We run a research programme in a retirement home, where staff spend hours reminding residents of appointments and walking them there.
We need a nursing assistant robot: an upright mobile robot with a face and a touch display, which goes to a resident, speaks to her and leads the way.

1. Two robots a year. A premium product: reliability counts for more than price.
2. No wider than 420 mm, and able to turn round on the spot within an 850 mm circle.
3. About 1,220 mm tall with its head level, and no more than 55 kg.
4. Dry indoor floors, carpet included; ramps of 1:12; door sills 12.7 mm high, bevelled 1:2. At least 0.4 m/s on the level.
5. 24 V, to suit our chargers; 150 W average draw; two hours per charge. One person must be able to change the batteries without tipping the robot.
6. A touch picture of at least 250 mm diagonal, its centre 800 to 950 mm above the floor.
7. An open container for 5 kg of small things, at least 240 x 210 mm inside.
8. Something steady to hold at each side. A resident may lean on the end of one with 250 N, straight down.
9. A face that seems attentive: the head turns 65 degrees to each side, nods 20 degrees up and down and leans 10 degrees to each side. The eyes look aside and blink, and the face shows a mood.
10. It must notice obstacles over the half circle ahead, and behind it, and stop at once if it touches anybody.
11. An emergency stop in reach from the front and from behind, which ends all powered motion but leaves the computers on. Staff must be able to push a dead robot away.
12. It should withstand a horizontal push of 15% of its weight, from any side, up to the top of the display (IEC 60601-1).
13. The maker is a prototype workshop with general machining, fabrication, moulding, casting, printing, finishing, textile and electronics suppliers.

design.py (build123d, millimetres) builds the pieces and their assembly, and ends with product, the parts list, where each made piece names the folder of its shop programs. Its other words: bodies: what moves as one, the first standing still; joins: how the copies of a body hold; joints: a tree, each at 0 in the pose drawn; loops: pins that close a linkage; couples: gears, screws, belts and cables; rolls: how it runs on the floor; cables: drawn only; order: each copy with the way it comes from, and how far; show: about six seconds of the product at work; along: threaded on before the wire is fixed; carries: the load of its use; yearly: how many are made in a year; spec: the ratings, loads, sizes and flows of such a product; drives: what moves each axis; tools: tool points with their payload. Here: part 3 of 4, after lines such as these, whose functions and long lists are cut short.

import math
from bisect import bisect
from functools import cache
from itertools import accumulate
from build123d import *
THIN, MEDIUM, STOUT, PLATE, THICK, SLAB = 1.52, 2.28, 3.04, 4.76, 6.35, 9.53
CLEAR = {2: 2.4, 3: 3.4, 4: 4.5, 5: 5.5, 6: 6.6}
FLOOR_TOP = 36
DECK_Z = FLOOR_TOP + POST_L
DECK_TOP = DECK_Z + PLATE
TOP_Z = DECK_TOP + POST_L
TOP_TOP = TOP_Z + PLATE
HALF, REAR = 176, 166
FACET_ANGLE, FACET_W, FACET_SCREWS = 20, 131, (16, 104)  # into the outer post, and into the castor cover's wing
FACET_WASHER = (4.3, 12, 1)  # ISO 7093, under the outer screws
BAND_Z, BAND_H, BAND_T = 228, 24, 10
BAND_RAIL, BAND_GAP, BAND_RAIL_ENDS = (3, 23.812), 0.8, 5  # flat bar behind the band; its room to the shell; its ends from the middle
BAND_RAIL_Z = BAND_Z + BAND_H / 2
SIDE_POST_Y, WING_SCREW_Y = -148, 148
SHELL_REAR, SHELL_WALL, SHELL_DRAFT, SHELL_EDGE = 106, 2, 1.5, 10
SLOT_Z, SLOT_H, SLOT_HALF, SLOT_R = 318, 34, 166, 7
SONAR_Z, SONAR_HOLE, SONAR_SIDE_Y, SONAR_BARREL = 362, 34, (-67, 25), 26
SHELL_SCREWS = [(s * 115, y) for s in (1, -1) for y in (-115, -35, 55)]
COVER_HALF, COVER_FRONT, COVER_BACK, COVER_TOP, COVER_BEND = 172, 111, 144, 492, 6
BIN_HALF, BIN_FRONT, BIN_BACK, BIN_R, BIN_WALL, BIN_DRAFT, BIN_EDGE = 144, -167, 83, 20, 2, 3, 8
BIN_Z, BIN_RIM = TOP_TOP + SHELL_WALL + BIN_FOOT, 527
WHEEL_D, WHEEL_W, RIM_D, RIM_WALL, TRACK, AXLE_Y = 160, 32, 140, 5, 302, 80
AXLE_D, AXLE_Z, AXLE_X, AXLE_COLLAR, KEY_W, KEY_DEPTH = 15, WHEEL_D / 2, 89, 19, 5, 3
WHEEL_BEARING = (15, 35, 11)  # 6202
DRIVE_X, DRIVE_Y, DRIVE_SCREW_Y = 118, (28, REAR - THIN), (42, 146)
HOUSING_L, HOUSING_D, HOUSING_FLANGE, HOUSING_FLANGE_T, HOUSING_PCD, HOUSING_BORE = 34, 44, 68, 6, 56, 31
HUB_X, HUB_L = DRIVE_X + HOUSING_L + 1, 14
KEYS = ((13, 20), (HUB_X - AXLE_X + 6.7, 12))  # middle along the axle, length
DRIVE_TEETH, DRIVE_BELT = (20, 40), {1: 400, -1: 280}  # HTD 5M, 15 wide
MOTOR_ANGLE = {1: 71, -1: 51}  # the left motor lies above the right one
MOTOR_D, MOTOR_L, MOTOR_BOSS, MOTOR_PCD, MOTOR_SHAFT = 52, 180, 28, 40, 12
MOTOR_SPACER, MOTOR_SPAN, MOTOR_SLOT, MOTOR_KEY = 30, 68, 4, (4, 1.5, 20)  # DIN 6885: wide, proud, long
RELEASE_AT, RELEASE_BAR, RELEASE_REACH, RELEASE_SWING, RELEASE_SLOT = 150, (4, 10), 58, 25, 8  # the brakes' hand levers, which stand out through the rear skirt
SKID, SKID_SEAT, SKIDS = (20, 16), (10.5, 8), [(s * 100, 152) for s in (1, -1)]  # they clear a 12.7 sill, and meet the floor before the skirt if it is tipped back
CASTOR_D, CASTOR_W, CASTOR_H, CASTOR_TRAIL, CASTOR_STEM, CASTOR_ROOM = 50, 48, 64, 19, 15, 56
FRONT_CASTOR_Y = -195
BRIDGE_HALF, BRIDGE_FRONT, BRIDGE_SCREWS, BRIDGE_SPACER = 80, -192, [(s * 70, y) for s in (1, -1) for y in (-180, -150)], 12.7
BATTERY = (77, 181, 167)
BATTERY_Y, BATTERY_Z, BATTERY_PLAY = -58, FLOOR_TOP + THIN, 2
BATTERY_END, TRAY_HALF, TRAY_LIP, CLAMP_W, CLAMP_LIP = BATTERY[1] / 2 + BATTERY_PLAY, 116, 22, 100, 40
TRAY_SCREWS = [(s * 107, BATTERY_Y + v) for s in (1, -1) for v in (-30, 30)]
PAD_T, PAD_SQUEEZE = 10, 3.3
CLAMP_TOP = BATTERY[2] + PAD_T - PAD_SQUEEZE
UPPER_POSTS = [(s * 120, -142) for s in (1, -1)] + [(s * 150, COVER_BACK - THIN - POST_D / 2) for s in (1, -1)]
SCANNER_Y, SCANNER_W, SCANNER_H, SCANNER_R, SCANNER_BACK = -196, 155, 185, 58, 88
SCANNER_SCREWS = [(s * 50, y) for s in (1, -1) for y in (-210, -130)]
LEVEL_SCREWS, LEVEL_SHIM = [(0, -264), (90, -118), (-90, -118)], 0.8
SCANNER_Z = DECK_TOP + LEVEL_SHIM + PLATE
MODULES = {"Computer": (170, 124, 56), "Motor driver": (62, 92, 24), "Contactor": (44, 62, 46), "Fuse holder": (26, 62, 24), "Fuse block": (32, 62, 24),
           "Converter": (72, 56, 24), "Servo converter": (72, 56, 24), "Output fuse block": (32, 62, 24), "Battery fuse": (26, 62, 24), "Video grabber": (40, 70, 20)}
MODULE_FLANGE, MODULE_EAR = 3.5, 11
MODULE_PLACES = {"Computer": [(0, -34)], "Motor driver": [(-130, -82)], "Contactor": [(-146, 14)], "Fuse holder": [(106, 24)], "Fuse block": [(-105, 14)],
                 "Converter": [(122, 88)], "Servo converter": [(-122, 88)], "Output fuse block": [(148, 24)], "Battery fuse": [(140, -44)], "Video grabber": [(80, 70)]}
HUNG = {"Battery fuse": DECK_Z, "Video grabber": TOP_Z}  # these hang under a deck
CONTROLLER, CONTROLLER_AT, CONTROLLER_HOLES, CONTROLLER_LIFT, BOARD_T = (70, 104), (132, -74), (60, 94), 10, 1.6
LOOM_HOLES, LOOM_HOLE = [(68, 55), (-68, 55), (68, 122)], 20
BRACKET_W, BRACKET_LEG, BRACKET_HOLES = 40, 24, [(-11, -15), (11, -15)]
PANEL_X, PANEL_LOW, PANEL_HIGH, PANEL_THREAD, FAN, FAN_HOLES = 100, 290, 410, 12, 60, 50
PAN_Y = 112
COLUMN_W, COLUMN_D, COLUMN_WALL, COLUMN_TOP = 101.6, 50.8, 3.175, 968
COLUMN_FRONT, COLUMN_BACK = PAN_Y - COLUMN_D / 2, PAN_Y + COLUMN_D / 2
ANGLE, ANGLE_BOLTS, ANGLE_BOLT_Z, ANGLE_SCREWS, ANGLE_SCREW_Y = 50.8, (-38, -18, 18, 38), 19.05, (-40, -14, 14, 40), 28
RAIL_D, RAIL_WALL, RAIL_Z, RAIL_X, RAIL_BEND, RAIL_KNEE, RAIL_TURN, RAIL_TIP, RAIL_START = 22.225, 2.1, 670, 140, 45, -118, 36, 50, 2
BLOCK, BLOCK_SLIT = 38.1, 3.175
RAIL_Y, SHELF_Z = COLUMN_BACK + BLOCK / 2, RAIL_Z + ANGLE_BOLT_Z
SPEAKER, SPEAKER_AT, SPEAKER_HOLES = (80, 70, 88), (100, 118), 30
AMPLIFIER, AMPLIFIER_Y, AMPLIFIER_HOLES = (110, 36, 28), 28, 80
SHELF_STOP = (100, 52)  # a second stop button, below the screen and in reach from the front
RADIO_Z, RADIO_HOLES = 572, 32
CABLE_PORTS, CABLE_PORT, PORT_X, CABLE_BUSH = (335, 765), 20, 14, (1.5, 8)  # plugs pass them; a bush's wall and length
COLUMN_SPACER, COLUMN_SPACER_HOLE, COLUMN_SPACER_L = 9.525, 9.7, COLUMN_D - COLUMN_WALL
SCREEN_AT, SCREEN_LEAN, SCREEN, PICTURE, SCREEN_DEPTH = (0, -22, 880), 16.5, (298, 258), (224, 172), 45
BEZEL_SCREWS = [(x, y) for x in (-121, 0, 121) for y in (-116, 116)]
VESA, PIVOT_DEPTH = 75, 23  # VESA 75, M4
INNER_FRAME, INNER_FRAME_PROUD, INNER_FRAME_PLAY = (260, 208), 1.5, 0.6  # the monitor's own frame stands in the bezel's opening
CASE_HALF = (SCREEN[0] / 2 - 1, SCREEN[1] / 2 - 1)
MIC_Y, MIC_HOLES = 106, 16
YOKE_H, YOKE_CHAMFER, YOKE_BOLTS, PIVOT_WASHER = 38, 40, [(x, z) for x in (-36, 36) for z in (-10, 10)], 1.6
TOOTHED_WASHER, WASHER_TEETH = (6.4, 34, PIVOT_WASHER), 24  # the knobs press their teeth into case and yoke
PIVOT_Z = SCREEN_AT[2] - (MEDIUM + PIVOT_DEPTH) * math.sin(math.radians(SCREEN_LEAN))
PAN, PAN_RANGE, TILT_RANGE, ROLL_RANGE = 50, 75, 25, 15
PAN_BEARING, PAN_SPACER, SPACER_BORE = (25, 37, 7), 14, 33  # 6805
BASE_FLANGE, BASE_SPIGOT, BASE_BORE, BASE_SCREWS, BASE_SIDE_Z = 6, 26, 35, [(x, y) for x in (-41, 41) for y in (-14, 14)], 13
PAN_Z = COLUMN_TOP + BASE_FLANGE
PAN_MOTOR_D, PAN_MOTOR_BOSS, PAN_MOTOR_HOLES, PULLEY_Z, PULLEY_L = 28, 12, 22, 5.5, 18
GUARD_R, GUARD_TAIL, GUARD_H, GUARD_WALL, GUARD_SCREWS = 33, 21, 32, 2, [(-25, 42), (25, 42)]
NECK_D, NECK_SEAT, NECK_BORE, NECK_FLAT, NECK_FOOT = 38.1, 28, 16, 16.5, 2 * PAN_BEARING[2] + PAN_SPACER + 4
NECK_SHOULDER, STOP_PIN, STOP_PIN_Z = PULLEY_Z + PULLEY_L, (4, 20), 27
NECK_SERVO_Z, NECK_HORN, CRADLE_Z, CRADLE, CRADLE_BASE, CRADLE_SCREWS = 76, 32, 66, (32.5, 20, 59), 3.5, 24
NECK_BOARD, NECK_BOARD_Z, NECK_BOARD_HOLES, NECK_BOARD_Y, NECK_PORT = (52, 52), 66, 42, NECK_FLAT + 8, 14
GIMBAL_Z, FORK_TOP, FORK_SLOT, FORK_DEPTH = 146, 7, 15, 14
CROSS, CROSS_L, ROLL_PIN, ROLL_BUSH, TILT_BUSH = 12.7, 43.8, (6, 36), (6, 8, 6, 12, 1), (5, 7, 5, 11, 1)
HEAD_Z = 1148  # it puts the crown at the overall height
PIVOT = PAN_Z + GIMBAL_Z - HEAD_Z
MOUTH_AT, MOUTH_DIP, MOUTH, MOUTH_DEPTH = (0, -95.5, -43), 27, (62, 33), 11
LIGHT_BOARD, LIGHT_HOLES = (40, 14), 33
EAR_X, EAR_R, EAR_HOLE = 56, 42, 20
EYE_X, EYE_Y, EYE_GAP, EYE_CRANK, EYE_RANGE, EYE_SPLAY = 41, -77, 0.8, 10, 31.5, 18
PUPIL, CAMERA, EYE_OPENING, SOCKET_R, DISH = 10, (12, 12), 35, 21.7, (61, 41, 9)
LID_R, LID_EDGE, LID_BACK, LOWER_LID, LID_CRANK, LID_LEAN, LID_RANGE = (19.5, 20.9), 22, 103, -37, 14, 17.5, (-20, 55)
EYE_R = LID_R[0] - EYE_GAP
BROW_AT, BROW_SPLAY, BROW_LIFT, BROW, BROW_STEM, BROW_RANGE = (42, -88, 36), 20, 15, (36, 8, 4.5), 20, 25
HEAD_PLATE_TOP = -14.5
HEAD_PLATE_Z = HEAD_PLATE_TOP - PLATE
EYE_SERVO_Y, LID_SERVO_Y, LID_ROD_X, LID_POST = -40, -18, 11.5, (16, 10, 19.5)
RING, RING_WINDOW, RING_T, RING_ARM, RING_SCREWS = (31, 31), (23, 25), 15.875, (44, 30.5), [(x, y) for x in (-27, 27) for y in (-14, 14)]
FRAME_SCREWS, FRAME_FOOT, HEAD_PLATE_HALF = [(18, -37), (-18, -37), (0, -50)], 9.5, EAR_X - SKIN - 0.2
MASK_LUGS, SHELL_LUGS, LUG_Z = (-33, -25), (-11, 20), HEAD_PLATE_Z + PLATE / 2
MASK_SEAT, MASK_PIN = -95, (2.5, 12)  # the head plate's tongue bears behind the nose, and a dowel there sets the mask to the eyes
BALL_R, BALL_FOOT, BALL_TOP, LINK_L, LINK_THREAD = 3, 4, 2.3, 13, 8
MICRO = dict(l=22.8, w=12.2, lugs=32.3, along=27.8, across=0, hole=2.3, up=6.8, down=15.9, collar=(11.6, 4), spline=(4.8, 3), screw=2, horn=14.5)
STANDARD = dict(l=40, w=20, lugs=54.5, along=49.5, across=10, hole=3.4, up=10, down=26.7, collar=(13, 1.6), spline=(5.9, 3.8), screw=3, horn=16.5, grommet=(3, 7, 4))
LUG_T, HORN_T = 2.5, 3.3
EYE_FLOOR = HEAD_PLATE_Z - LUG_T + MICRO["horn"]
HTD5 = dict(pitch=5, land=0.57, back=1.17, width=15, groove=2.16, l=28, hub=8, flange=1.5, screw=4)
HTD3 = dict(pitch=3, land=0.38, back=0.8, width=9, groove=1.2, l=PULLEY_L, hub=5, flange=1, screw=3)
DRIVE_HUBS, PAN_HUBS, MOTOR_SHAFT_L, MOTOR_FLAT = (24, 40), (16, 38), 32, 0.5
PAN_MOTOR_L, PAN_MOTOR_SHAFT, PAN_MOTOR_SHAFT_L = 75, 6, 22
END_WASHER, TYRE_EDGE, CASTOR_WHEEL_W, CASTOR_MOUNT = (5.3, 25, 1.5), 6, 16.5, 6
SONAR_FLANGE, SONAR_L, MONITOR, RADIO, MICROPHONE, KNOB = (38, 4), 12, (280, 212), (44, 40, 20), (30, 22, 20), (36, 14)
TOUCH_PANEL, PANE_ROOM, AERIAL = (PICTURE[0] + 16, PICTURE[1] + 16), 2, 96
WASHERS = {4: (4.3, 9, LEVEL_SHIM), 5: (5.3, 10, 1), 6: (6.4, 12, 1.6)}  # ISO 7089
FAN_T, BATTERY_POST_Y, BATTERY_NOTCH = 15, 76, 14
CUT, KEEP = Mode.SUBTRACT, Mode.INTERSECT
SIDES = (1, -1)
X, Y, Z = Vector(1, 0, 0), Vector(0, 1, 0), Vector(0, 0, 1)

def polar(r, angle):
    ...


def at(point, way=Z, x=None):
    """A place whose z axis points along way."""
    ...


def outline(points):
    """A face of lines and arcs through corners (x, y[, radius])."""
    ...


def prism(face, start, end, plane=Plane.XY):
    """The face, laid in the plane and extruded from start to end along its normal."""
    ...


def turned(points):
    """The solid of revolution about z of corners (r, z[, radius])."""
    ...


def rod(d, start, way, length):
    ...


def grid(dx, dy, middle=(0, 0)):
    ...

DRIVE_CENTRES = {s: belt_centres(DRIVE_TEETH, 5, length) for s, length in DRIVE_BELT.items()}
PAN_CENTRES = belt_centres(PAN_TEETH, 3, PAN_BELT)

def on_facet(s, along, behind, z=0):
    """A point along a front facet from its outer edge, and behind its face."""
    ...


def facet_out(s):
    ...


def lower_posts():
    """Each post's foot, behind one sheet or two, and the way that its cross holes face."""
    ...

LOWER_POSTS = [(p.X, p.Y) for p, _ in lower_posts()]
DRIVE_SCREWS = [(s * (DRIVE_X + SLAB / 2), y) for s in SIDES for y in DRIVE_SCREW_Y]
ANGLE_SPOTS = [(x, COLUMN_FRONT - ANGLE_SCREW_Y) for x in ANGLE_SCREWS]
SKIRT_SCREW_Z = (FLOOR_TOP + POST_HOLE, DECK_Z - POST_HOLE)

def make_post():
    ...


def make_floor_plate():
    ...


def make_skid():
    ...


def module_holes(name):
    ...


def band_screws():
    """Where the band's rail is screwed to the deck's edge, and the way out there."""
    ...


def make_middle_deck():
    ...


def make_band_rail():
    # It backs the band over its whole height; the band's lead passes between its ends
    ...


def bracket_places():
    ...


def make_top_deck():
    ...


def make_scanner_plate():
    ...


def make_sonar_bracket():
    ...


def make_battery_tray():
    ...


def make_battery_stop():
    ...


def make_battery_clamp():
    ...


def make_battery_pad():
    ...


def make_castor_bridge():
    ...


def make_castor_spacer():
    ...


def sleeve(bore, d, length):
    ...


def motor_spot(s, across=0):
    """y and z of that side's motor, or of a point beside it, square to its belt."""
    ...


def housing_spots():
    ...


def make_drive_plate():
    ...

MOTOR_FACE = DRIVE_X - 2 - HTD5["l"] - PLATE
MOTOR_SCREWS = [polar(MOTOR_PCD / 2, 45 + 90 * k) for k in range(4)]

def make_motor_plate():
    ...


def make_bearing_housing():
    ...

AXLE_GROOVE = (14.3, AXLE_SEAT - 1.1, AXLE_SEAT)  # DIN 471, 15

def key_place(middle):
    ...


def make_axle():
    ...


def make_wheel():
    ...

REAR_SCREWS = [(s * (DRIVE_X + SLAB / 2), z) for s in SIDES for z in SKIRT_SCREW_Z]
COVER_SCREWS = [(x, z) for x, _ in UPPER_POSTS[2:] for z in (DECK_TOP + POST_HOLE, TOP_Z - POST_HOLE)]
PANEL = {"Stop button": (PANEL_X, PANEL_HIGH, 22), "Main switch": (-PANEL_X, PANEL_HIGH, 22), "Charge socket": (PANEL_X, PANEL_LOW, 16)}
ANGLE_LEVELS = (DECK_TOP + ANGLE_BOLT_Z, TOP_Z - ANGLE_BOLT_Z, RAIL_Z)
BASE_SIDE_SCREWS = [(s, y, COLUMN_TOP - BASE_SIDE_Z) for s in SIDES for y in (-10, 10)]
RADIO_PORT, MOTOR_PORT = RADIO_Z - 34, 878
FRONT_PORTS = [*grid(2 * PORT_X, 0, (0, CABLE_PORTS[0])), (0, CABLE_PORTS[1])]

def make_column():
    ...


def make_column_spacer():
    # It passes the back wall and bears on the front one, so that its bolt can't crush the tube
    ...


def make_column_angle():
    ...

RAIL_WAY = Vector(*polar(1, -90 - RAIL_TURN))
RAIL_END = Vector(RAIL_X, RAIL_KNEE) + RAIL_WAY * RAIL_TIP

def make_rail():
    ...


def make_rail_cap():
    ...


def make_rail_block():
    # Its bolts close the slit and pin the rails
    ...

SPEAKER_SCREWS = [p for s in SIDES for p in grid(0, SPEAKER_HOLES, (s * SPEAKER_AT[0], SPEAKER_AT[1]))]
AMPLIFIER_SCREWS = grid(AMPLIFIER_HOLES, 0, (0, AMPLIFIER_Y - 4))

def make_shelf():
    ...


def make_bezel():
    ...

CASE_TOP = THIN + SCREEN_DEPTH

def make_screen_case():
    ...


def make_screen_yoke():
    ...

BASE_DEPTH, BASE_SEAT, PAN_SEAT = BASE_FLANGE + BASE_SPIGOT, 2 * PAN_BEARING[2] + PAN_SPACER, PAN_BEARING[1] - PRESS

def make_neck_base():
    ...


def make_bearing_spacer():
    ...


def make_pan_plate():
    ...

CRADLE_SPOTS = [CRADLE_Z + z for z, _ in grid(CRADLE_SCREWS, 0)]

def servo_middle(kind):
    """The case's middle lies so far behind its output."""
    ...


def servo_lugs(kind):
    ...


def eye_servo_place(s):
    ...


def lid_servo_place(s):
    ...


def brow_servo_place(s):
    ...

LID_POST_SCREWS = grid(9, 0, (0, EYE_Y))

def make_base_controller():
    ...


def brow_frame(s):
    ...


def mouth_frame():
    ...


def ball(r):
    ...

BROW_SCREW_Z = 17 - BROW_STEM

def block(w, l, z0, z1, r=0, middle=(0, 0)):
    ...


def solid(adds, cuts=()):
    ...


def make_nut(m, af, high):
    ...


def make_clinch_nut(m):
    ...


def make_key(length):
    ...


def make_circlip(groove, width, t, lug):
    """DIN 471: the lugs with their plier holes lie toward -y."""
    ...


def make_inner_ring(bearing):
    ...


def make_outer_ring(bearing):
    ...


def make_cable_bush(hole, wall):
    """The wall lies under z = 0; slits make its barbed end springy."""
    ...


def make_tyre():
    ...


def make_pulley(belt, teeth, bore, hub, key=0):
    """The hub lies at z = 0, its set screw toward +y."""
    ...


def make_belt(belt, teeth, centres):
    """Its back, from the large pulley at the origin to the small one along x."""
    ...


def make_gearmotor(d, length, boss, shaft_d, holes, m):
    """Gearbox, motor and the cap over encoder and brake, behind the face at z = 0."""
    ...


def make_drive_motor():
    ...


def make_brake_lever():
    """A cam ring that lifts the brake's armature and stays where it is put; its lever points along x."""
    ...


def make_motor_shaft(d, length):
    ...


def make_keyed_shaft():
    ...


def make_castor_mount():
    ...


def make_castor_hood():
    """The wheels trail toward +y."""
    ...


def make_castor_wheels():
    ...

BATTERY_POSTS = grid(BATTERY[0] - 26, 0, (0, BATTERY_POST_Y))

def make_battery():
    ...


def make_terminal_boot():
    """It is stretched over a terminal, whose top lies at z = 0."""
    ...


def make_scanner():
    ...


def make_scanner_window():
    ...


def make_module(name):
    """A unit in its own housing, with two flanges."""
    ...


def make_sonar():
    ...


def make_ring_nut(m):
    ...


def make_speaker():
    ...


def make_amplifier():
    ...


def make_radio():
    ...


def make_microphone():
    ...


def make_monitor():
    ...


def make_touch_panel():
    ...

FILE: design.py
def make_monitor_frame():
    with BuildPart() as frame:
        add(block(*INNER_FRAME, SCREEN_DEPTH - 3, SCREEN_DEPTH + INNER_FRAME_PROUD, 2))
        add([block(*PICTURE, 0, 2 * SCREEN_DEPTH, 1.5), block(*(v + 2 * PANE_ROOM for v in TOUCH_PANEL), 0, SCREEN_DEPTH)], mode=CUT)
        chamfer(frame.faces().sort_by(Axis.Z)[-1].inner_wires()[0].edges(), 1)
    return frame.part


def make_knob():
    r, h = KNOB[0] / 2, KNOB[1]
    body = turned([(0, -10), (3, -10), (3, 0), (r - 4, 0), (r - 4, 4), (r, 5), (r, h, 2), (r - 7, h), (r - 9, h - 2), (0, h - 2)])
    return solid(body, [rod(10, (*polar(r + 2.5, 45 * k), 4), Z, h) for k in range(8)])


def make_toothed_washer():
    # It is drawn as pressed flat
    _, d, t = TOOTHED_WASHER
    return solid(sleeve(*TOOTHED_WASHER), [Rot(0, 0, 360 / WASHER_TEETH * k) * block(8, 2, 0, t, middle=(d / 2, 0)) for k in range(WASHER_TEETH)])


def make_home_sensor():
    return solid(block(8, 6, -3, 0))


def make_servo(kind):
    """The output stands on the z axis, the lugs on z = 0."""
    middle, (collar, high) = (servo_middle(kind), 0), kind["collar"]
    body = [block(kind["l"], kind["w"], -kind["down"], kind["up"], 0.8, middle), block(kind["lugs"], kind["w"] - 0.4, 0, LUG_T, 1, middle), rod(collar, Z * kind["up"], Z, high)]
    if "grommet" in kind:  # the lead leaves the end face, near the bottom
        proud, w, h = kind["grommet"]
        body.append(block(proud, w, 2 - kind["down"], 2 + h - kind["down"], middle=((kind["w"] + proud) / 2, 0)))
    return solid(body, [rod(kind["spline"][0] + 0.1, Z * (kind["up"] + high), -Z, 5.1), *[rod(kind["hole"], (x, y, 0), Z, LUG_T) for x, y in servo_lugs(kind)]])


def spline_top(kind):
    return kind["up"] + kind["collar"][1] + kind["spline"][1]


def make_spline(kind):
    d, high = kind["spline"]
    return solid(rod(d, Z * spline_top(kind), -Z, high + 5), rod(kind["screw"], Z * spline_top(kind), -Z, 7))


def make_horn(kind, arm, hole):
    """It points along x, and lies where it sits on its servo."""
    d, top = kind["spline"][0], kind["horn"]
    lever = prism(outline([(-0.8 * d, -d, 0.7 * d), (arm + 2.8, -2.8, 2.5), (arm + 2.8, 2.8, 2.5), (-0.8 * d, d, 0.7 * d)]), top - HORN_T, top)
    return solid(lever, [rod(d, (0, 0, 0), Z, spline_top(kind)), rod(CLEAR[kind["screw"]], (0, 0, 0), Z, top), rod(hole, (arm, 0, 0), Z, top)])


def make_link_ball():
    """Its foot lies toward -z."""
    body = [ball(BALL_R) & block(8, 8, -BALL_FOOT, BALL_TOP), turned([(0, -BALL_FOOT), (2.2, -BALL_FOOT), (1.7, -2), (0, -2)])]
    return solid(body, rod(2.2, -Z * BALL_FOOT, Z, 8))


def make_link_housing():
    """The rod enters along x."""
    return solid([rod(8.4, -Z * 1.1, Z, 2.2), rod(4, X * 3.9, X, LINK_L - 3.9)], [ball(BALL_R + 0.03), rod(2, X * LINK_L, -X, LINK_THREAD)])


def make_camera():
    """It looks along z; the origin is the eye's centre."""
    front, nose = CAMERA[1] + 4.6, EYE_R - 0.8
    return solid(turned([(0, front - CAMERA[1]), (CAMERA[0] / 2, front - CAMERA[1]), (CAMERA[0] / 2, front), (PUPIL / 2 - 0.05, front), (PUPIL / 2 - 0.05, nose), (2.5, nose), (1.5, nose - 1), (0, nose - 0.6)]))


def make_washer(bore, d, t):
    return sleeve(bore, d, t)

# ---------------------------------------------------------------- where each copy goes, in the order of assembly

PLACES, BODIES, JOINS, SERVOS = {}, {"chassis": []}, [], {}
HAND = {1: "left", -1: "right"}
ROOT = Location()
SCREEN_FRAME = Location(SCREEN_AT, (90 - SCREEN_LEAN, 0, 0))
CASE_FRAME = SCREEN_FRAME * Pos(0, 0, -MEDIUM - CASE_TOP)
PAN_FRAME = Pos(0, PAN_Y, PAN_Z)
NECK_FRAME = PAN_FRAME * Rot(0, 0, PAN)
HEAD_FRAME = Pos(0, PAN_Y, HEAD_Z) * Rot(0, 0, PAN)


def listed(v):
    return [round(c, 4) + 0 for c in v]


def point(frame, *p):
    return listed((frame * Pos(*p)).position)


def way_of(frame, way=Z):
    return listed((frame * Pos(way)).position - frame.position)


def put(piece, *places, body="chassis"):
    """Sets copies of a piece, and gives their names."""
    known = PLACES.setdefault(piece, [])
    names = [f"{piece}-{len(known) + k + 1}" for k in range(len(places))]
    known += places
    BODIES.setdefault(body, []).extend(names)
    return names


def last(piece, back=0):
    return f"{piece}-{len(PLACES[piece]) - back}"


def join(how, first, *others):
    JOINS.extend([first, other, how] for other in others)


def step(names, way=None, travel=0):
    return [{"put": names, "from": listed(way), "travel": travel} if way else {"put": names}]


def led_in(names, *path):
    return [{"put": names, "path": [listed(move) for move in path]}]


def fit(piece, places, travel, body="chassis", way=Z, to=None):
    """Steps that bring copies in along an axis of their own; to names their join, and the copy that it is with."""
    ways, names = {}, put(piece, *places, body=body)
    for name, place in zip(names, places):
        ways.setdefault(tuple(way_of(place, way)), []).append(name)
    if to:
        join(*to, *names)
    return [s for w, same in ways.items() for s in step(same, w, travel)]


def screws(piece, places, body="chassis"):
    return fit(piece, places, float(piece.rsplit("x", 1)[1]) + 3, body)


def down(spots, z, frame=ROOT):
    return [frame * Pos(x, y, z) for x, y in spots]


def upward(spots, z, frame=ROOT):
    return [frame * at((x, y, z), -Z) for x, y in spots]


def group(name, steps, way=None, travel=0, path=None):
    return [{"group": name, "steps": steps}, *(led_in([f"@{name}"], *path) if path else step([f"@{name}"], way, travel))]


def bearing(name, place, way, travel, body, inner_to, outer_to, inner_by="press"):
    rings = put(f"{name} inner ring", place, body=body) + put(f"{name} outer ring", place)
    join("press", rings[1], outer_to)
    join(inner_by, rings[0], inner_to)
    return step(rings, way, travel)


def pulley(piece, place, belt, bore, travel, body):
    length = 6 if belt is HTD5 else 5
    return fit(piece, [place], travel, body) + screws(f"Set screw M{belt['screw']}x{length}", [place * at((0, bore + length, belt["hub"] / 2), Y)], body)


def belt_frame(s):
    """On the axle, at the pulleys' inner ends, with x toward the motor."""
    return at((s * (DRIVE_X - 1.5 - HTD5["l"]), AXLE_Y, AXLE_Z), X * s, Vector(0, *polar(1, MOTOR_ANGLE[s])))


def release_frame(s):
    return at((s * (MOTOR_FACE - RELEASE_AT), *motor_spot(s)), X, Y)


def drive(s):
    wheel, rotor, out = f"{HAND[s]} wheel", f"{HAND[s]} rotor", X * s
    on_axle = lambda x: at((s * x, AXLE_Y, AXLE_Z), out, Z)
    motor = belt_frame(s) * Pos(DRIVE_CENTRES[s], 0, -0.5 - PLATE)
    steps = step(put("Drive plate", at((s * (DRIVE_X + SLAB / 2) - SLAB / 2, 0, 0), X, Y)))
    steps += fit("Bearing housing", [on_axle(DRIVE_X)], 30) + screws("Cap screw M5x16", down(housing_spots(), SLAB + HOUSING_FLANGE_T, on_axle(DRIVE_X)))
    axle = put("Axle", on_axle(AXLE_X), body=wheel)
    steps += bearing("Wheel bearing", on_axle(DRIVE_X), -out, 20, wheel, *axle, last("Bearing housing")) + step(axle, out, 80)
    steps += fit("Axle circlip", [on_axle(DRIVE_X - 1)], 35, wheel, -Z, ("snap", *axle))
    steps += bearing("Wheel bearing", on_axle(HUB_X - 1 - WHEEL_BEARING[2]), out, 35, wheel, *axle, last("Bearing housing")) + fit("Axle shim", [on_axle(HUB_X - 1)], 20, wheel)
    for piece, (middle, _) in zip(("Pulley key", "Wheel key"), KEYS):
        steps += fit(piece, [on_axle(AXLE_X) * key_place(middle)], 8, wheel, to=("press", *axle))  # a P9 keyway, drawn at its nominal width
    hub = on_axle(belt_frame(1).position.X)
    steps += fit("Axle pulley", [hub], 35, wheel, -Z) + screws("Set screw M4x12", [hub * at((0, AXLE_D / 2 + 12, HTD5["hub"] / 2), Y)], wheel)
    rim = on_axle((TRACK - WHEEL_W) / 2)
    steps += group(wheel, step(put("Wheel", rim, body=wheel)) + fit("Tyre", [rim], 40, wheel, to=("press", last("Wheel"))), out, 40)  # the tyre is bonded as well
    steps += fit("End washer", [rim * Pos(0, 0, WHEEL_W)], 5, wheel) + screws("Thread-locked button screw M5x12", [rim * Pos(0, 0, WHEEL_W + END_WASHER[2])], wheel)
    unit = step(put("Drive motor", motor) + put("Drive motor shaft", motor, body=rotor) + put("Brake lever", release_frame(s), body=f"{HAND[s]} brake lever"))
    unit += fit("Motor plate", [motor], 40)
    unit += screws("Cap screw M4x12", down(MOTOR_SCREWS, PLATE, motor)) + pulley("Motor pulley", motor * Pos(0, 0, PLATE + 0.5), HTD5, MOTOR_SHAFT / 2, 35, rotor)
    ears = grid(0, MOTOR_SPAN)
    steps += fit("Motor spacer", down(ears, PLATE, motor), 10, way=-Z) + group(f"{HAND[s]} motor", unit, -out, 45)
    steps += fit("Washer M6", upward(ears, 0, motor), 5) + screws("Cap screw M6x45", upward(ears, -WASHERS[6][2], motor))
    steps += [{"put": put(f"{HAND[s].title()} drive belt", belt_frame(s)), "in_place": "wound"}]  # it is endless, and is slipped over the pulleys as the motor goes on
    return group(f"{HAND[s]} drive", steps, out, 300)


CASTOR_FRAME = Pos(0, FRONT_CASTOR_Y) * Rot(0, 0, 180)
CELLS = [Pos(x, y, BATTERY_Z) * Rot(0, 0, -90) for x, y in grid(0, BATTERY[0] + 1, (0, BATTERY_Y))]
CELL_POSTS = [cell * Pos(x, y, BATTERY[2] - 1) for cell in CELLS for x, y in reversed(BATTERY_POSTS)]  # from the pack's plus, behind, to its minus


def castor():
    wheels = put("Castor wheels", CASTOR_FRAME * at((0, CASTOR_TRAIL, CASTOR_D / 2), X), body="front castor wheels")
    steps = step(put("Castor mount", CASTOR_FRAME) + put("Castor hood", CASTOR_FRAME, body="front castor") + wheels, -Z, 20)
    return steps + fit("Jam nut M8", [CASTOR_FRAME * Pos(0, 0, CASTOR_H + SLAB)], 15)


def batteries():
    steps = fit("Battery tray", [Pos(0, 0, FLOOR_TOP)], 60) + fit("Battery", CELLS, 60, to=("rests", "Battery tray-1"))
    for k, post in enumerate(CELL_POSTS):
        steps += fit("Terminal boot", [post], 15, to=("press", f"Battery-{k // 2 + 1}"))
    foot = Pos(0, BATTERY_Y, BATTERY_Z)
    pad = foot * Pos(CLAMP_LIP / 2 - BATTERY_END + 1, 0, CLAMP_TOP - PAD_T)
    clamp = step(put("Battery clamp", foot * Rot(0, 0, 180))) + fit("Battery pad", [pad], 20, way=-Z, to=("glue", "Battery clamp-1"))
    return steps + group("battery clamp", clamp, Z, 210) + fit("Battery stop", [foot], 30) + screws("Button screw M5x12", down(TRAY_SCREWS, BATTERY_Z + STOUT))


def lower_base():
    under = FLOOR_TOP - THICK
    steps = step(put("Floor plate", Pos(0, 0, under))) + fit("Skid", upward(SKIDS, under), 10) + screws("Button screw M5x16", upward(SKIDS, under - SKID_SEAT[1]))
    front = step(put("Castor bridge", Pos(0, 0, CASTOR_H))) + castor()
    steps += fit("Castor spacer", down(BRIDGE_SCREWS, FLOOR_TOP), 10) + group("front castor", front, Z, 50) + screws("Cap screw M6x45", down(BRIDGE_SCREWS, CASTOR_H + SLAB))
    steps += drive(-1) + drive(1) + screws("Button screw M5x16", upward(DRIVE_SCREWS, under)) + batteries()
    return steps + fit("Post", [at(p + Z * FLOOR_TOP, Z, out) for p, out in lower_posts()], 20) + screws("Button screw M5x16", upward(LOWER_POSTS, under))


def module(name, z=DECK_TOP, way=Z):
    places = [at((x, y, z), way, X) for x, y in MODULE_PLACES[name]]
    return fit(name, places, 70) + screws("Button screw M4x8", [p for place in places for p in down(module_holes(name), MODULE_FLANGE, place)])


def panel_place(x, z):
    return at((x, COVER_BACK, z), Y, X)


def through_wall(piece, nut, places, wall=THIN):
    steps = fit(piece, places, 50)
    if piece == "Stop button":
        steps[0]["put"] += put("Stop contacts", *places)
    return steps + fit(nut, [p * at(-Z * wall, -Z) for p in places], 45)


def column_bolts(level, y=COLUMN_BACK):
    return [at((x, y, ANGLE_LEVELS[level]), Y) for x in ANGLE_BOLTS]


def column_spacers(level):
    return fit("Column spacer", column_bolts(level, COLUMN_BACK - COLUMN_SPACER_L), 55)


def hung_angle(z):
    return fit("Column angle", [Pos(0, COLUMN_FRONT, z) * Rot(180, 0, 0)], 20, way=Y)


CONTROLLER_FRAME = Pos(*CONTROLLER_AT, DECK_TOP + CONTROLLER_LIFT)


def upper_base():
    feet = grid(*CONTROLLER_HOLES, CONTROLLER_AT)
    deck = step(put("Middle deck", Pos(0, 0, DECK_Z))) + fit("Deck bush", down(LOOM_HOLES, DECK_TOP), 12, to=("snap", "Middle deck-1"))
    deck += fit("Post", [at((x, y, DECK_TOP), Z, Y) for x, y in UPPER_POSTS], 10) + screws("Button screw M5x16", upward(UPPER_POSTS, DECK_Z))
    deck += fit("Column angle", [Pos(0, COLUMN_FRONT, DECK_TOP) * Rot(0, 0, 180)], 10) + screws("Button screw M5x12", upward(ANGLE_SPOTS, DECK_Z))
    deck += fit("Board standoff", down(feet, DECK_TOP), 10) + screws("Button screw M3x8", upward(feet, DECK_Z))
    deck += module("Battery fuse", DECK_Z, -Z) + fit("Band rail", [Pos(0, 0, BAND_RAIL_Z)], 25, way=-Z)
    deck += screws("Countersunk screw M3x10", [at(p + out * BAND_RAIL[0], out) for p, out in band_screws()])
    steps = group("middle deck", deck, Z, 30) + screws("Countersunk screw M5x16", down(LOWER_POSTS + DRIVE_SCREWS, DECK_TOP))
    scanner = step(put("Scanner", Pos(0, SCANNER_Y, SCANNER_Z)) + put("Scanner window", Pos(0, SCANNER_Y, SLOT_Z)))
    scanner += fit("Scanner plate", [Pos(0, 0, SCANNER_Z - PLATE)], 10, way=-Z) + screws("Countersunk screw M5x12", upward(SCANNER_SCREWS, SCANNER_Z - PLATE))
    steps += fit("Washer M4", down(LEVEL_SCREWS, DECK_TOP), 5) + group("scanner", scanner, Z, 210) + screws("Button screw M4x10", down(LEVEL_SCREWS, SCANNER_Z))
    steps += [s for name in MODULES if name not in HUNG for s in module(name)]
    steps += fit("Base controller", [CONTROLLER_FRAME], 20) + screws("Button screw M3x6", down(grid(*CONTROLLER_HOLES), BOARD_T, CONTROLLER_FRAME))
    steps += led_in(put("Column", Pos(0, PAN_Y)), Y * 10, Z * 20, Y * 80) + column_spacers(0) + screws("Button screw M6x60", column_bolts(0))
    steps += hung_angle(TOP_Z) + column_spacers(1) + screws("Button screw M6x60", column_bolts(1))
    ports = [*[at((x, COLUMN_FRONT, z), -Y) for x, z in FRONT_PORTS], at((0, COLUMN_BACK, MOTOR_PORT), Y), at((COLUMN_W / 2, PAN_Y, RADIO_PORT), X)]
    steps += fit("Cable bush", ports, 12, to=("snap", "Column-1"))
    top = step(put("Top deck", Pos(0, 0, TOP_Z))) + fit("Sonar bracket", bracket_places(), 10, way=-Y)
    top += screws("Button screw M3x6", [p * at((x, TOP_Z - SONAR_Z - THIN, z), -Y) for p in bracket_places() for x, z in BRACKET_HOLES])
    top += through_wall("Sonar", "Sonar nut", bracket_places()) + module("Computer", TOP_Z, -Z) + module("Video grabber", TOP_Z, -Z)
    return steps + group("top deck", top, Z, 650) + screws("Countersunk screw M5x16", down(UPPER_POSTS, TOP_TOP)) + screws("Countersunk screw M5x12", down(ANGLE_SPOTS, TOP_TOP))


SHELF_TOP = SHELF_Z + STOUT

RADIO_FRAME = at((COLUMN_W / 2, PAN_Y, RADIO_Z), X, Y)
MIC_FRAME = CASE_FRAME * at((CASE_HALF[0], MIC_Y, CASE_TOP - PIVOT_DEPTH), X, Y)


def trunk():
    rails = [Pos(0, 0, RAIL_Z), Pos(0, 0, RAIL_Z) * Rot(0, 180, 0)]
    clamp = step(put("Rail block", Pos(0, RAIL_Y, RAIL_Z)))
    for place in rails:
        clamp += fit("Rail", [place], 60, way=X) + fit("Rail cap", [place * at(RAIL_END, -RAIL_WAY)], 20, way=-Z, to=("glue", last("Rail")))
    steps = hung_angle(SHELF_Z) + column_spacers(2) + group("rails", clamp, Z, 320)
    steps += fit("Washer M6", column_bolts(2, COLUMN_BACK + BLOCK), 5) + screws("Cap screw M6x100", column_bolts(2, COLUMN_BACK + BLOCK + WASHERS[6][2]))
    shelf = step(put("Shelf", Pos(0, 0, SHELF_Z))) + fit("Loudspeaker", down(grid(2 * SPEAKER_AT[0], 0, (0, SPEAKER_AT[1])), SHELF_TOP), 10)
    shelf += fit("Amplifier", [Pos(0, AMPLIFIER_Y, SHELF_TOP)], 10) + screws("Button screw M4x10", upward(SPEAKER_SCREWS + AMPLIFIER_SCREWS, SHELF_Z))
    shelf += through_wall("Stop button", "Ring nut M22", [Pos(*SHELF_STOP, SHELF_TOP)], STOUT)
    steps += group("shelf", shelf, Z, 300) + screws("Button screw M5x10", down(ANGLE_SPOTS, SHELF_TOP))
    steps += fit("Wireless adapter", [RADIO_FRAME], 10) + screws("Button screw M3x25", down(grid(RADIO_HOLES, 0), RADIO[2], RADIO_FRAME))
    bolts, front, washer = lambda y, way: [at((x, y, PIVOT_Z + z), way) for x, z in YOKE_BOLTS], COLUMN_FRONT - STOUT, WASHERS[5][2]
    steps += fit("Column spacer", bolts(COLUMN_BACK - COLUMN_SPACER_L, Y), 55) + fit("Screen yoke", [Pos(0, 0, PIVOT_Z)], 20, way=-Y)
    steps += fit("Washer M5", bolts(front, -Y), 5) + screws("Cap screw M5x65", bolts(front - washer, -Y))
    steps += fit("Washer M5", bolts(COLUMN_BACK, Y), 15) + fit("Lock nut M5", bolts(COLUMN_BACK + washer, Y), 15)
    pivots = lambda out, way=1: [CASE_FRAME * at((s * (CASE_HALF[0] + out), 0, CASE_TOP - PIVOT_DEPTH), X * s * way) for s in SIDES]
    screen = step(put("Screen case", CASE_FRAME)) + fit("Clinch nut M6", pivots(-THIN, -1), 5, to=("press", "Screen case-1"))
    screen += fit("Clinch nut M3", upward(grid(MIC_HOLES, 0), -THIN, MIC_FRAME), 5, to=("press", "Screen case-1"))
    screen += fit("Microphone", [MIC_FRAME], 10) + screws("Button screw M3x25", down(grid(MIC_HOLES, 0), MICROPHONE[2], MIC_FRAME))
    screen += step(put("Monitor", CASE_FRAME * Pos(0, 0, THIN)) + put("Touch panel", CASE_FRAME * Pos(0, 0, THIN)) + put("Monitor frame", CASE_FRAME * Pos(0, 0, THIN)), way_of(CASE_FRAME), 60)
    screen += fit("Bezel standoff", down(BEZEL_SCREWS, THIN, CASE_FRAME), 60) + screws("Button screw M4x8", upward(BEZEL_SCREWS + grid(VESA, VESA), 0, CASE_FRAME))
    screen += fit("Bezel", [SCREEN_FRAME * Pos(0, 0, -MEDIUM)], 10) + screws("Button screw M4x10", down(BEZEL_SCREWS, 0, SCREEN_FRAME))
    return steps + group("screen", screen, -Y, 80) + step(put("Toothed washer", *pivots(0)), way_of(CASE_FRAME, -Y), 140) + fit("Pivot knob", pivots(PIVOT_WASHER + STOUT), 15)


PAN_MOTOR_FRAME = PAN_FRAME * Pos(0, PAN_CENTRES)
BOARD_FRAME = NECK_FRAME * at((0, NECK_BOARD_Y, NECK_BOARD_Z), Y, -X)


def neck_servo_place(s):
    return NECK_FRAME * at((s * (NECK_FLAT + CRADLE[0]), 0, NECK_SERVO_Z), X * s, Z)


def servo(name, place, body, output):
    SERVOS[output] = put(name, place, body=body) + put(f"{name} spline", place, body=output)
    return SERVOS[output]


def servo_horn(piece, kind, place, angle, body):
    steps = fit(piece, [place * Rot(0, 0, angle)], 6, body, to=("press", SERVOS[body][1]))  # it sits on a spline, whose teeth are left off
    return steps + screws("Pan screw M2x6" if kind is MICRO else "Button screw M3x6", [place * Pos(0, 0, kind["horn"])], body)


def neck():
    seat = PAN_BEARING[2]
    steps = step(put("Neck base", PAN_FRAME))
    steps += bearing("Pan bearing", PAN_FRAME * Pos(0, 0, -BASE_SEAT), Z, 35, "neck", "Neck-1", "Neck base-1", "glue") + fit("Bearing spacer", [PAN_FRAME * Pos(0, 0, seat - BASE_SEAT)], 30)
    steps += bearing("Pan bearing", PAN_FRAME * Pos(0, 0, -seat), Z, 15, "neck", "Neck-1", "Neck base-1", "glue")
    steps += fit("Pan plate", [PAN_FRAME], 10) + screws("Button screw M4x10", down(BASE_SCREWS, STOUT, PAN_FRAME))
    steps += step(put("Pan motor", PAN_MOTOR_FRAME) + put("Pan motor shaft", PAN_MOTOR_FRAME, body="pan rotor"), -Z, 30)
    steps += screws("Button screw M3x8", down(grid(PAN_MOTOR_HOLES, 0), STOUT, PAN_MOTOR_FRAME))
    steps += pulley("Pan motor pulley", PAN_MOTOR_FRAME * Pos(0, 0, PULLEY_Z), HTD3, PAN_MOTOR_SHAFT / 2 - MOTOR_FLAT, 25, "pan rotor")
    hub = NECK_FRAME * Pos(0, 0, PULLEY_Z)
    tube = step(put("Neck", NECK_FRAME, body="neck")) + fit("Neck pulley", [hub], 60, "neck", -Z) + screws("Set screw M3x5", [hub * at((0, NECK_SEAT / 2 + 5, HTD3["hub"] / 2), Y)], "neck")
    tube += fit("Stop pin", [NECK_FRAME * at((0, NECK_D / 2 - 10, STOP_PIN_Z), Y)], 15, "neck", to=("press", "Neck-1"))
    steps += group("neck tube", tube, Z, 40) + fit("Neck circlip", [NECK_FRAME * Pos(0, 0, -BASE_SEAT - 1.2)], 10, "neck", -Z, ("snap", "Neck-1"))
    steps += [{"put": put("Pan belt", PAN_FRAME * Pos(0, 0, PULLEY_Z) * Rot(0, 0, 90)), "in_place": "wound"}]  # it is endless, and goes on with the pulleys
    guard = step(put("Belt guard", PAN_FRAME * Pos(0, 0, STOUT)))
    guard += fit("Home sensor", [PAN_FRAME * Pos(0, GUARD_R - 7, STOUT + GUARD_H - GUARD_WALL)], 40, way=-Z, to=("glue", "Belt guard-1"))
    steps += group("guard", guard, Z, 160) + screws("Tapping screw 2.9x9.5", upward(GUARD_SCREWS, 0, PAN_FRAME))
    steps = group("neck base", steps, Z, 90) + screws("Button screw M5x12", [at((s * COLUMN_W / 2, PAN_Y + y, z), X * s) for s, y, z in BASE_SIDE_SCREWS])
    for s in SIDES:
        place = neck_servo_place(s)
        steps += fit("Servo cradle", [NECK_FRAME * at((s * NECK_FLAT, 0, CRADLE_Z), -Y * s, X * s)], 10, "neck", X)
        steps += screws("Button screw M3x10", [NECK_FRAME * at((s * (NECK_FLAT + CRADLE_BASE), 0, z), X * s) for z in CRADLE_SPOTS], "neck")
        steps += step(servo("Neck servo", place, "neck", f"{HAND[s]} neck horn"), way_of(NECK_FRAME, Y), 35) + screws("Button screw M3x8", down(servo_lugs(STANDARD), LUG_T, place), "neck")
        steps += servo_horn("Neck horn", STANDARD, place, -90 * s, f"{HAND[s]} neck horn")
    holes = grid(0, NECK_BOARD_HOLES)
    steps += fit("Board spacer", down(holes, NECK_FLAT - NECK_BOARD_Y, BOARD_FRAME), 10, "neck") + fit("Head servo board", [BOARD_FRAME], 20, "neck")
    steps += fit("Board cover", [NECK_FRAME], 40, "neck", Y) + screws("Button screw M3x20", down(holes, BOARD_T + 4, BOARD_FRAME), "neck")
    pivot = NECK_FRAME * Pos(0, 0, GIMBAL_Z)
    cross = step(put("Gimbal cross", pivot, body="cross")) + fit("Roll bush", [pivot * at(Y * s * CROSS / 2, Y * s) for s in SIDES], 10, "cross", to=("press", "Gimbal cross-1"))
    return steps + group("cross", cross, Z, 20) + fit("Roll pin", [pivot * at(-Y * ROLL_PIN[1] / 2, Y)], 45, "neck", to=("press", "Neck-1"))


def pushrod(piece, ends, bodies, body):
    """Two ball links on a rod, which their nylon grips; each end is the place of a ball, its foot toward -z."""
    a, b = (p.position for p in ends)
    way, length = (b - a).normalized(), float(piece.rsplit("x", 1)[1])
    steps = step(put(piece, at((a + b + way * length) / 2, way), body=body))
    for place, inward, owner in zip(ends, (way, -way), bodies):
        up = place.z_axis.direction
        housing = put("Link housing", at(place.position, up - inward * up.dot(inward), inward), body=body)
        steps += step(housing + put("Link ball", place, body=owner), -inward, 12)
    return steps


def eye_balls(s):
    return [HEAD_FRAME * Pos(s * (EYE_X - EYE_CRANK), y, EYE_FLOOR + BALL_FOOT) for y in (EYE_SERVO_Y, EYE_Y)]


def lid_balls(s):
    v, z = polar(LID_CRANK, 90 - LID_LEAN)
    return [HEAD_FRAME * at((s * LID_ROD_X, y + v, z), X * s * k) for y, k in ((LID_SERVO_Y, 1), (EYE_Y, -1))]


def neck_balls(s):
    return [NECK_FRAME * at((s * (NECK_FLAT + CRADLE[0] + STANDARD["horn"] - HORN_T - BALL_FOOT), NECK_HORN, NECK_SERVO_Z), -X * s),
            HEAD_FRAME * at((s * (RING_ARM[0] + BALL_FOOT), RING_ARM[1], PIVOT), X * s)]


def head():
    frame, top = HEAD_FRAME, Pos(0, 0, BALL_TOP)
    back, up = Vector(way_of(frame, Y)), Z
    steps = step(put("Head plate", frame * Pos(0, 0, HEAD_PLATE_Z), body="head"))
    steps += fit("Mask pin", [frame * at((0, MASK_SEAT + MASK_PIN[1] / 2, LUG_Z), -Y)], 10, "head", to=("press", "Head plate-1"))
    yoke = step(put("Head yoke", frame, body="head"))
    yoke += fit("Tilt bush", [frame * at((s * RING_WINDOW[0], 0, PIVOT), -X * s) for s in SIDES], 10, "head", to=("press", "Head yoke-1"))
    steps += group("yoke", yoke, -up, 10) + screws("Button screw M3x10", down(RING_SCREWS, HEAD_PLATE_TOP, frame), "head")
    for s in SIDES:
        eye, horn, place, centre = f"{HAND[s]} eye", f"{HAND[s]} eye horn", frame * eye_servo_place(s), frame * Pos(s * EYE_X, EYE_Y)
        steps += step(servo("Micro servo", place, "head", horn), -up, 20) + screws("Pan screw M2x6", upward(servo_lugs(MICRO), 0, place), "head")
        steps += servo_horn("Eye horn", MICRO, place, -90 * s, horn)
        globe = step(put("Eyeball", centre, body=eye)) + fit("Camera", [centre * at((0, 0, 0), -Y)], 25, eye, -Z, ("glue", last("Eyeball")))
        steps += group(eye, globe, up, 20) + fit("Eye pivot", [centre * Pos(0, 0, HEAD_PLATE_TOP + 6)], 35, "head")
        steps += group(f"{eye} rod", pushrod("Rod M2x25", eye_balls(s), (horn, eye), f"{eye} rod"), path=[up * 0.3, back * 14, up * 40])
        steps += screws("Thread-locked pan screw M2x10", [eye_balls(s)[0] * top], horn) + screws("Tapping screw 2.2x13", [eye_balls(s)[1] * top], eye)
    face, lids = step(put("Face frame", frame, body="head")), step(put("Lid post", frame * Pos(0, EYE_Y, HEAD_PLATE_TOP), body="head"))
    for s in SIDES:
        lid_body, horn, place = f"{HAND[s]} lid", f"{HAND[s]} lid horn", frame * lid_servo_place(s)
        unit = step(servo("Micro servo", place, "head", horn)) + servo_horn("Lid horn", MICRO, place, s * (90 + LID_LEAN), horn)
        face += group(horn, unit, up, 15) + screws("Tapping screw 2.2x9.5", upward(servo_lugs(MICRO), 0, place), "head")
        place = frame * brow_servo_place(s)
        face += step(servo("Micro servo", place, "head", f"{HAND[s]} brow"), way_of(place), 25) + screws("Tapping screw 2.2x9.5", down(servo_lugs(MICRO), LUG_T, place), "head")
        shutter = pushrod("Rod M2x45", lid_balls(s), (horn, lid_body), f"{lid_body} rod")
        shutter += step(put(f"{HAND[s].title()} lid", frame * Pos(s * EYE_X, EYE_Y), body=lid_body), way_of(frame, X * s), 10) + screws("Tapping screw 2.2x13", [lid_balls(s)[1] * top], lid_body)
        lids += group(lid_body, shutter, way_of(frame, X * s), 20) + led_in(put("Lid pivot", frame * at((s * (LID_POST[0] / 2 + 10), EYE_Y, 0), X * s), body="head"), Vector(way_of(frame, X * s)) * 24, -up * 30)
    steps += group("face", face, up, 50) + screws("Tapping screw 2.9x13", upward(FRAME_SCREWS, HEAD_PLATE_Z, frame), "head")
    steps += group("lids", lids, path=[up * 5, -back * 100]) + screws("Button screw M3x10", upward(LID_POST_SCREWS, HEAD_PLATE_Z, frame), "head")
    for s in SIDES:
        steps += screws("Thread-locked pan screw M2x10", [lid_balls(s)[0] * top], f"{HAND[s]} lid horn")
    steps = group("head", steps, up, 40) + fit("Tilt pivot", [frame * at((s * (CROSS_L / 2 + 10), 0, PIVOT), X * s) for s in SIDES], 25, "cross")
    for s in SIDES:
        horn, (low, high) = f"{HAND[s]} neck horn", neck_balls(s)
        steps += group(f"{HAND[s]} neck rod", pushrod("Rod M2x60", (low, high), (horn, "head"), f"{HAND[s]} neck rod"), back, 40) + screws("Thread-locked pan screw M2x10", [high * top], "head")
        steps += screws("Thread-locked pan screw M2x12", [low * at(-Z * (BALL_FOOT + HORN_T), -Z)], horn) + led_in(put("Nut M2", low * top, body=horn), Vector(way_of(low)) * 5, back * 70)
    return steps


LIGHT_FRAME = HEAD_FRAME * mouth_frame() * Pos(0, 0, -MOUTH_DEPTH - BOARD_T)


def head_skin():
    frame, mouth = HEAD_FRAME, HEAD_FRAME * mouth_frame()
    lugs = lambda ys: [frame * at((s * EAR_X, y, LUG_Z), X * s) for s in SIDES for y in ys]
    panel = step(put("Mouth panel", frame, body="head")) + fit("Lips", [mouth * Pos(0, 0, -1.5)], 10, "head", to=("glue", "Mouth panel-1"))
    panel += fit("Mouth light board", [LIGHT_FRAME], 10, "head", -Z) + screws("Tapping screw 2.2x6.5", upward(grid(LIGHT_HOLES, 0), 0, LIGHT_FRAME), "head")
    jaw = step(put("Jaw", frame, body="head")) + group("mouth", panel, way_of(mouth), 30)
    face = step(put("Eye mask", frame, body="head")) + group("jaw", jaw, -Z, 20) + fit("Forehead", [frame], 30, "head", to=("glue", "Eye mask-1"))
    join("glue", "Jaw-1", "Mouth panel-1", "Eye mask-1")
    steps = group("mask", face, way_of(frame, -Y), 90) + screws("Pan screw M2x6", lugs(MASK_LUGS), "head")
    for s in SIDES:
        brow, body = frame * brow_frame(s) * Rot(0, 0, -s * BROW_LIFT), f"{HAND[s]} brow"
        steps += fit("Brow", [brow], 30, body, to=("press", SERVOS[body][1])) + screws("Pan screw M2x20", [brow * Pos(0, 0, BROW_SCREW_Z)], body)
    steps += fit("Rear shell", [frame], 130, "head", Y) + screws("Pan screw M2x6", lugs(SHELL_LUGS), "head")
    return steps + fit("Ear", [frame * at(X * s * EAR_X, X * s) for s in SIDES], 15, "head", to=("snap", "Rear shell-1"))


FAN_FRAME = panel_place(-PANEL_X, PANEL_LOW) * Pos(0, 0, -THIN - FAN_T)


def covers():
    on_facets = lambda along, behind=0, way=1: [at(on_facet(s, along, behind, z), facet_out(s) * way) for s in SIDES for z in SKIRT_SCREW_Z]
    front = step(put("Castor cover", ROOT)) + fit("Clinch nut M4", on_facets(FACET_SCREWS[1], 2 * THIN, -1), 5, to=("press", "Castor cover-1"))
    for s in SIDES:
        along = on_facet(s, 1, 0) - on_facet(s, 0, 0)
        front += fit("Facet", [at(on_facet(s, 0, THIN * (s < 0)), along.cross(Z), along)], 20, way=-Z * s)
    steps = group("front panel", front + screws("Button screw M4x8", on_facets(FACET_SCREWS[1])), path=[-Z * 3, -Y * 90])
    wings = lambda x, way: [at((s * x, WING_SCREW_Y, z), X * s * way) for s in SIDES for z in SKIRT_SCREW_Z]
    back = step(put("Rear skirt", ROOT)) + fit("Clinch nut M4", wings(HALF - 2 * THIN, -1), 5, to=("press", "Rear skirt-1"))
    steps += group("rear skirt", back, Y, 60) + screws("Button screw M4x10", [at((x, REAR, z), Y) for x, z in REAR_SCREWS])
    steps += [s for k in SIDES for s in fit("Side skirt", [at((k * (HALF - THIN / 2) - THIN / 2, 0, 0), X, Y)], 20, way=Z * k)] + screws("Button screw M4x6", wings(HALF, 1))
    steps += fit("Large washer M4", on_facets(FACET_SCREWS[0]), 5)
    steps += screws("Button screw M4x10", on_facets(FACET_SCREWS[0], -FACET_WASHER[2]) + [at((s * HALF, SIDE_POST_Y, z), X * s) for s in SIDES for z in SKIRT_SCREW_Z])
    steps += [{"put": put("Band", Pos(0, 0, BAND_Z)), "in_place": "wound"}]  # one turn round its rail
    join("glue", "Band-1", "Band rail-1")
    lift = Z * (BAND_RAIL_Z + BAND_RAIL[1] / 2 - DECK_TOP + 0.3)  # shell and cover come off over the band
    steps += led_in(put("White shell", ROOT), lift, -Y * 450) + screws("Button screw M4x8", down(SHELL_SCREWS, TOP_TOP + SHELL_WALL))
    rear = step(put("Rear cover", ROOT)) + through_wall("Sonar", "Sonar nut", [panel_place(s * PANEL_X, SONAR_Z) for s in SIDES])
    for name, (x, z, d) in PANEL.items():
        rear += through_wall(name, f"Ring nut M{d}", [panel_place(x, z)])
    holes = grid(FAN_HOLES, FAN_HOLES)
    rear += fit("Fan", [FAN_FRAME], 10, way=-Z) + screws("Button screw M4x20", down(holes, FAN_T + THIN, FAN_FRAME)) + fit("Nut M4", upward(holes, 0, FAN_FRAME), 10)
    steps += group("rear cover", rear, path=[Y * 10, lift, Y * 60]) + screws("Button screw M4x10", [panel_place(x, z) for x, z in COVER_SCREWS])
    feet = down(grid(2 * BIN_HALF - 110, BIN_BACK - BIN_FRONT - 60, (0, (BIN_FRONT + BIN_BACK) / 2)), BIN_Z)
    tub = step(put("Bin", ROOT)) + fit("Bin foot", feet, 10, way=-Z, to=("glue", "Bin-1"))
    cuff = step(put("Liner binding", Pos(0, 0, BIN_RIM))) + [s for piece in ("Bin liner", "Liner facing") for s in fit(piece, [ROOT], 10, way=-Z, to=("sew", "Liner binding-1"))]
    tub += group("cuff", cuff, Z, 90)
    join("rests", "Liner binding-1", "Bin-1")
    join("rests", "White shell-1", *[last("Bin foot", k) for k in range(len(feet))])
    return steps + group("bin", tub, path=[Z * 20, -Y * 400])


ORDER = lower_base() + upper_base() + trunk() + neck() + head() + head_skin() + covers()


def copies(piece, shape):
    return [place * shape for place in PLACES[piece]]


if __name__ == "__main__":
    assembly = Compound(children=[
        *copies("Floor plate", make_floor_plate()),  # Floor plate
        *copies("Skid", make_skid()),  # Skid
        *copies("Castor bridge", make_castor_bridge()),  # Castor bridge
        *copies("Castor wheels", make_castor_wheels()),  # Castor wheels
        *copies("Castor mount", make_castor_mount()),  # Castor mount
        *copies("Castor hood", make_castor_hood()),  # Castor hood
        *copies("Jam nut M8", make_nut(8, 13, 4)),  # Jam nut M8
        *copies("Castor spacer", make_castor_spacer()),  # Castor spacer
        *copies("Battery tray", make_battery_tray()),  # Battery tray
        *copies("Battery", make_battery()),  # Battery
        *copies("Terminal boot", make_terminal_boot()),  # Terminal boot
        *copies("Battery clamp", make_battery_clamp()),  # Battery clamp
        *copies("Battery stop", make_battery_stop()),  # Battery stop
        *copies("Battery pad", make_battery_pad()),  # Battery pad
        *copies("Drive plate", make_drive_plate()),  # Drive plate
        *copies("Bearing housing", make_bearing_housing()),  # Bearing housing
        *copies("Axle", make_axle()),  # Axle
        *copies("Wheel bearing inner ring", make_inner_ring(WHEEL_BEARING)),  # Wheel bearing inner ring
        *copies("Wheel bearing outer ring", make_outer_ring(WHEEL_BEARING)),  # Wheel bearing outer ring
        *copies("Axle circlip", make_circlip(AXLE_GROOVE[0], 2.2, 1, 3.6)),  # Axle circlip
        *copies("Axle shim", make_washer(15.1, 21, 1)),  # Axle shim
        *copies("Pulley key", make_key(KEYS[0][1])),  # Pulley key
        *copies("Wheel key", make_key(KEYS[1][1])),  # Wheel key
        *copies("Axle pulley", make_pulley(HTD5, DRIVE_TEETH[1], AXLE_D, DRIVE_HUBS[1], KEY_W)),  # Axle pulley
        *copies("Wheel", make_wheel()),  # Wheel
        *copies("Tyre", make_tyre()),  # Tyre
        *copies("End washer", make_washer(*END_WASHER)),  # End washer
        *copies("Drive motor", make_drive_motor()),  # Drive motor
        *copies("Brake lever", make_brake_lever()),  # Brake lever
        *copies("Drive motor shaft", make_keyed_shaft()),  # Drive motor shaft
        *copies("Motor plate", make_motor_plate()),  # Motor plate
        *copies("Motor pulley", make_pulley(HTD5, DRIVE_TEETH[0], MOTOR_SHAFT, DRIVE_HUBS[0], MOTOR_KEY[0])),  # Motor pulley
        *copies("Motor spacer", make_washer(6.4, 12, MOTOR_SPACER)),  # Motor spacer
        *copies("Washer M6", make_washer(*WASHERS[6])),  # Washer M6
        *copies("Right drive belt", make_belt(HTD5, DRIVE_TEETH, DRIVE_CENTRES[-1])),  # Right drive belt
        *copies("Left drive belt", make_belt(HTD5, DRIVE_TEETH, DRIVE_CENTRES[1])),  # Left drive belt
        *copies("Post", make_post()),  # Post
        *copies("Middle deck", make_middle_deck()),  # Middle deck
        *copies("Band rail", make_band_rail()),  # Band rail
        *copies("Deck bush", make_cable_bush(LOOM_HOLE, PLATE)),  # Deck bush
        *copies("Column angle", make_column_angle()),  # Column angle
        *copies("Board standoff", make_nut(3, 5.5, CONTROLLER_LIFT)),  # Board standoff
        *copies("Scanner", make_scanner()),  # Scanner
        *copies("Scanner window", make_scanner_window()),  # Scanner window
        *copies("Scanner plate", make_scanner_plate()),  # Scanner plate
        *copies("Washer M4", make_washer(*WASHERS[4])),  # Washer M4
        *copies("Computer", make_module("Computer")),  # Computer
        *copies("Motor driver", make_module("Motor driver")),  # Motor driver
        *copies("Contactor", make_module("Contactor")),  # Contactor
        *copies("Fuse holder", make_module("Fuse holder")),  # Fuse holder
        *copies("Fuse block", make_module("Fuse block")),  # Fuse block
        *copies("Converter", make_module("Converter")),  # Converter
        *copies("Servo converter", make_module("Servo converter")),  # Servo converter
        *copies("Output fuse block", make_module("Output fuse block")),  # Output fuse block
        *copies("Battery fuse", make_module("Battery fuse")),  # Battery fuse
        *copies("Video grabber", make_module("Video grabber")),  # Video grabber
        *copies("Base controller", make_base_controller()),  # Base controller
        *copies("Column", make_column()),  # Column
        *copies("Column spacer", make_column_spacer()),  # Column spacer
        *copies("Cable bush", make_cable_bush(CABLE_PORT, COLUMN_WALL)),  # Cable bush
        *copies("Top deck", make_top_deck()),  # Top deck
        *copies("Sonar bracket", make_sonar_bracket()),  # Sonar bracket
        *copies("Sonar", make_sonar()),  # Sonar
        *copies("Sonar nut", make_ring_nut(SONAR_BARREL)),  # Sonar nut
        *copies("Rail block", make_rail_block()),  # Rail block
        *copies("Rail", make_rail()),  # Rail
        *copies("Rail cap", make_rail_cap()),  # Rail cap
        *copies("Shelf", make_shelf()),  # Shelf
        *copies("Loudspeaker", make_speaker()),  # Loudspeaker
        *copies("Amplifier", make_amplifier()),  # Amplifier
        *copies("Wireless adapter", make_radio()),  # Wireless adapter
        *copies("Screen yoke", make_screen_yoke()),  # Screen yoke
        *copies("Washer M5", make_washer(*WASHERS[5])),  # Washer M5
        *copies("Lock nut M5", make_nut(5, 8, 6.2)),  # Lock nut M5
        *copies("Screen case", make_screen_case()),  # Screen case
        *copies("Clinch nut M6", make_clinch_nut(6)),  # Clinch nut M6
        *copies("Clinch nut M3", make_clinch_nut(3)),  # Clinch nut M3
        *copies("Microphone", make_microphone()),  # Microphone
        *copies("Monitor", make_monitor()),  # Monitor
        *copies("Touch panel", make_touch_panel()),  # Touch panel
        *copies("Monitor frame", make_monitor_frame()),  # Monitor frame
        *copies("Bezel standoff", make_nut(4, 7, SCREEN_DEPTH)),  # Bezel standoff
        *copies("Bezel", make_bezel()),  # Bezel
        *copies("Toothed washer", make_toothed_washer()),  # Toothed washer
        *copies("Pivot knob", make_knob()),  # Pivot knob
        *copies("Neck base", make_neck_base()),  # Neck base
        *copies("Pan bearing inner ring", make_inner_ring(PAN_BEARING)),  # Pan bearing inner ring
        *copies("Pan bearing outer ring", make_outer_ring(PAN_BEARING)),  # Pan bearing outer ring
        *copies("Bearing spacer", make_bearing_spacer()),  # Bearing spacer
        *copies("Pan plate", make_pan_plate()),  # Pan plate
        *copies("Pan motor", make_gearmotor(PAN_MOTOR_D, PAN_MOTOR_L, PAN_MOTOR_BOSS, PAN_MOTOR_SHAFT, grid(PAN_MOTOR_HOLES, 0), 3)),  # Pan motor
        *copies("Pan motor shaft", make_motor_shaft(PAN_MOTOR_SHAFT, PAN_MOTOR_SHAFT_L)),  # Pan motor shaft
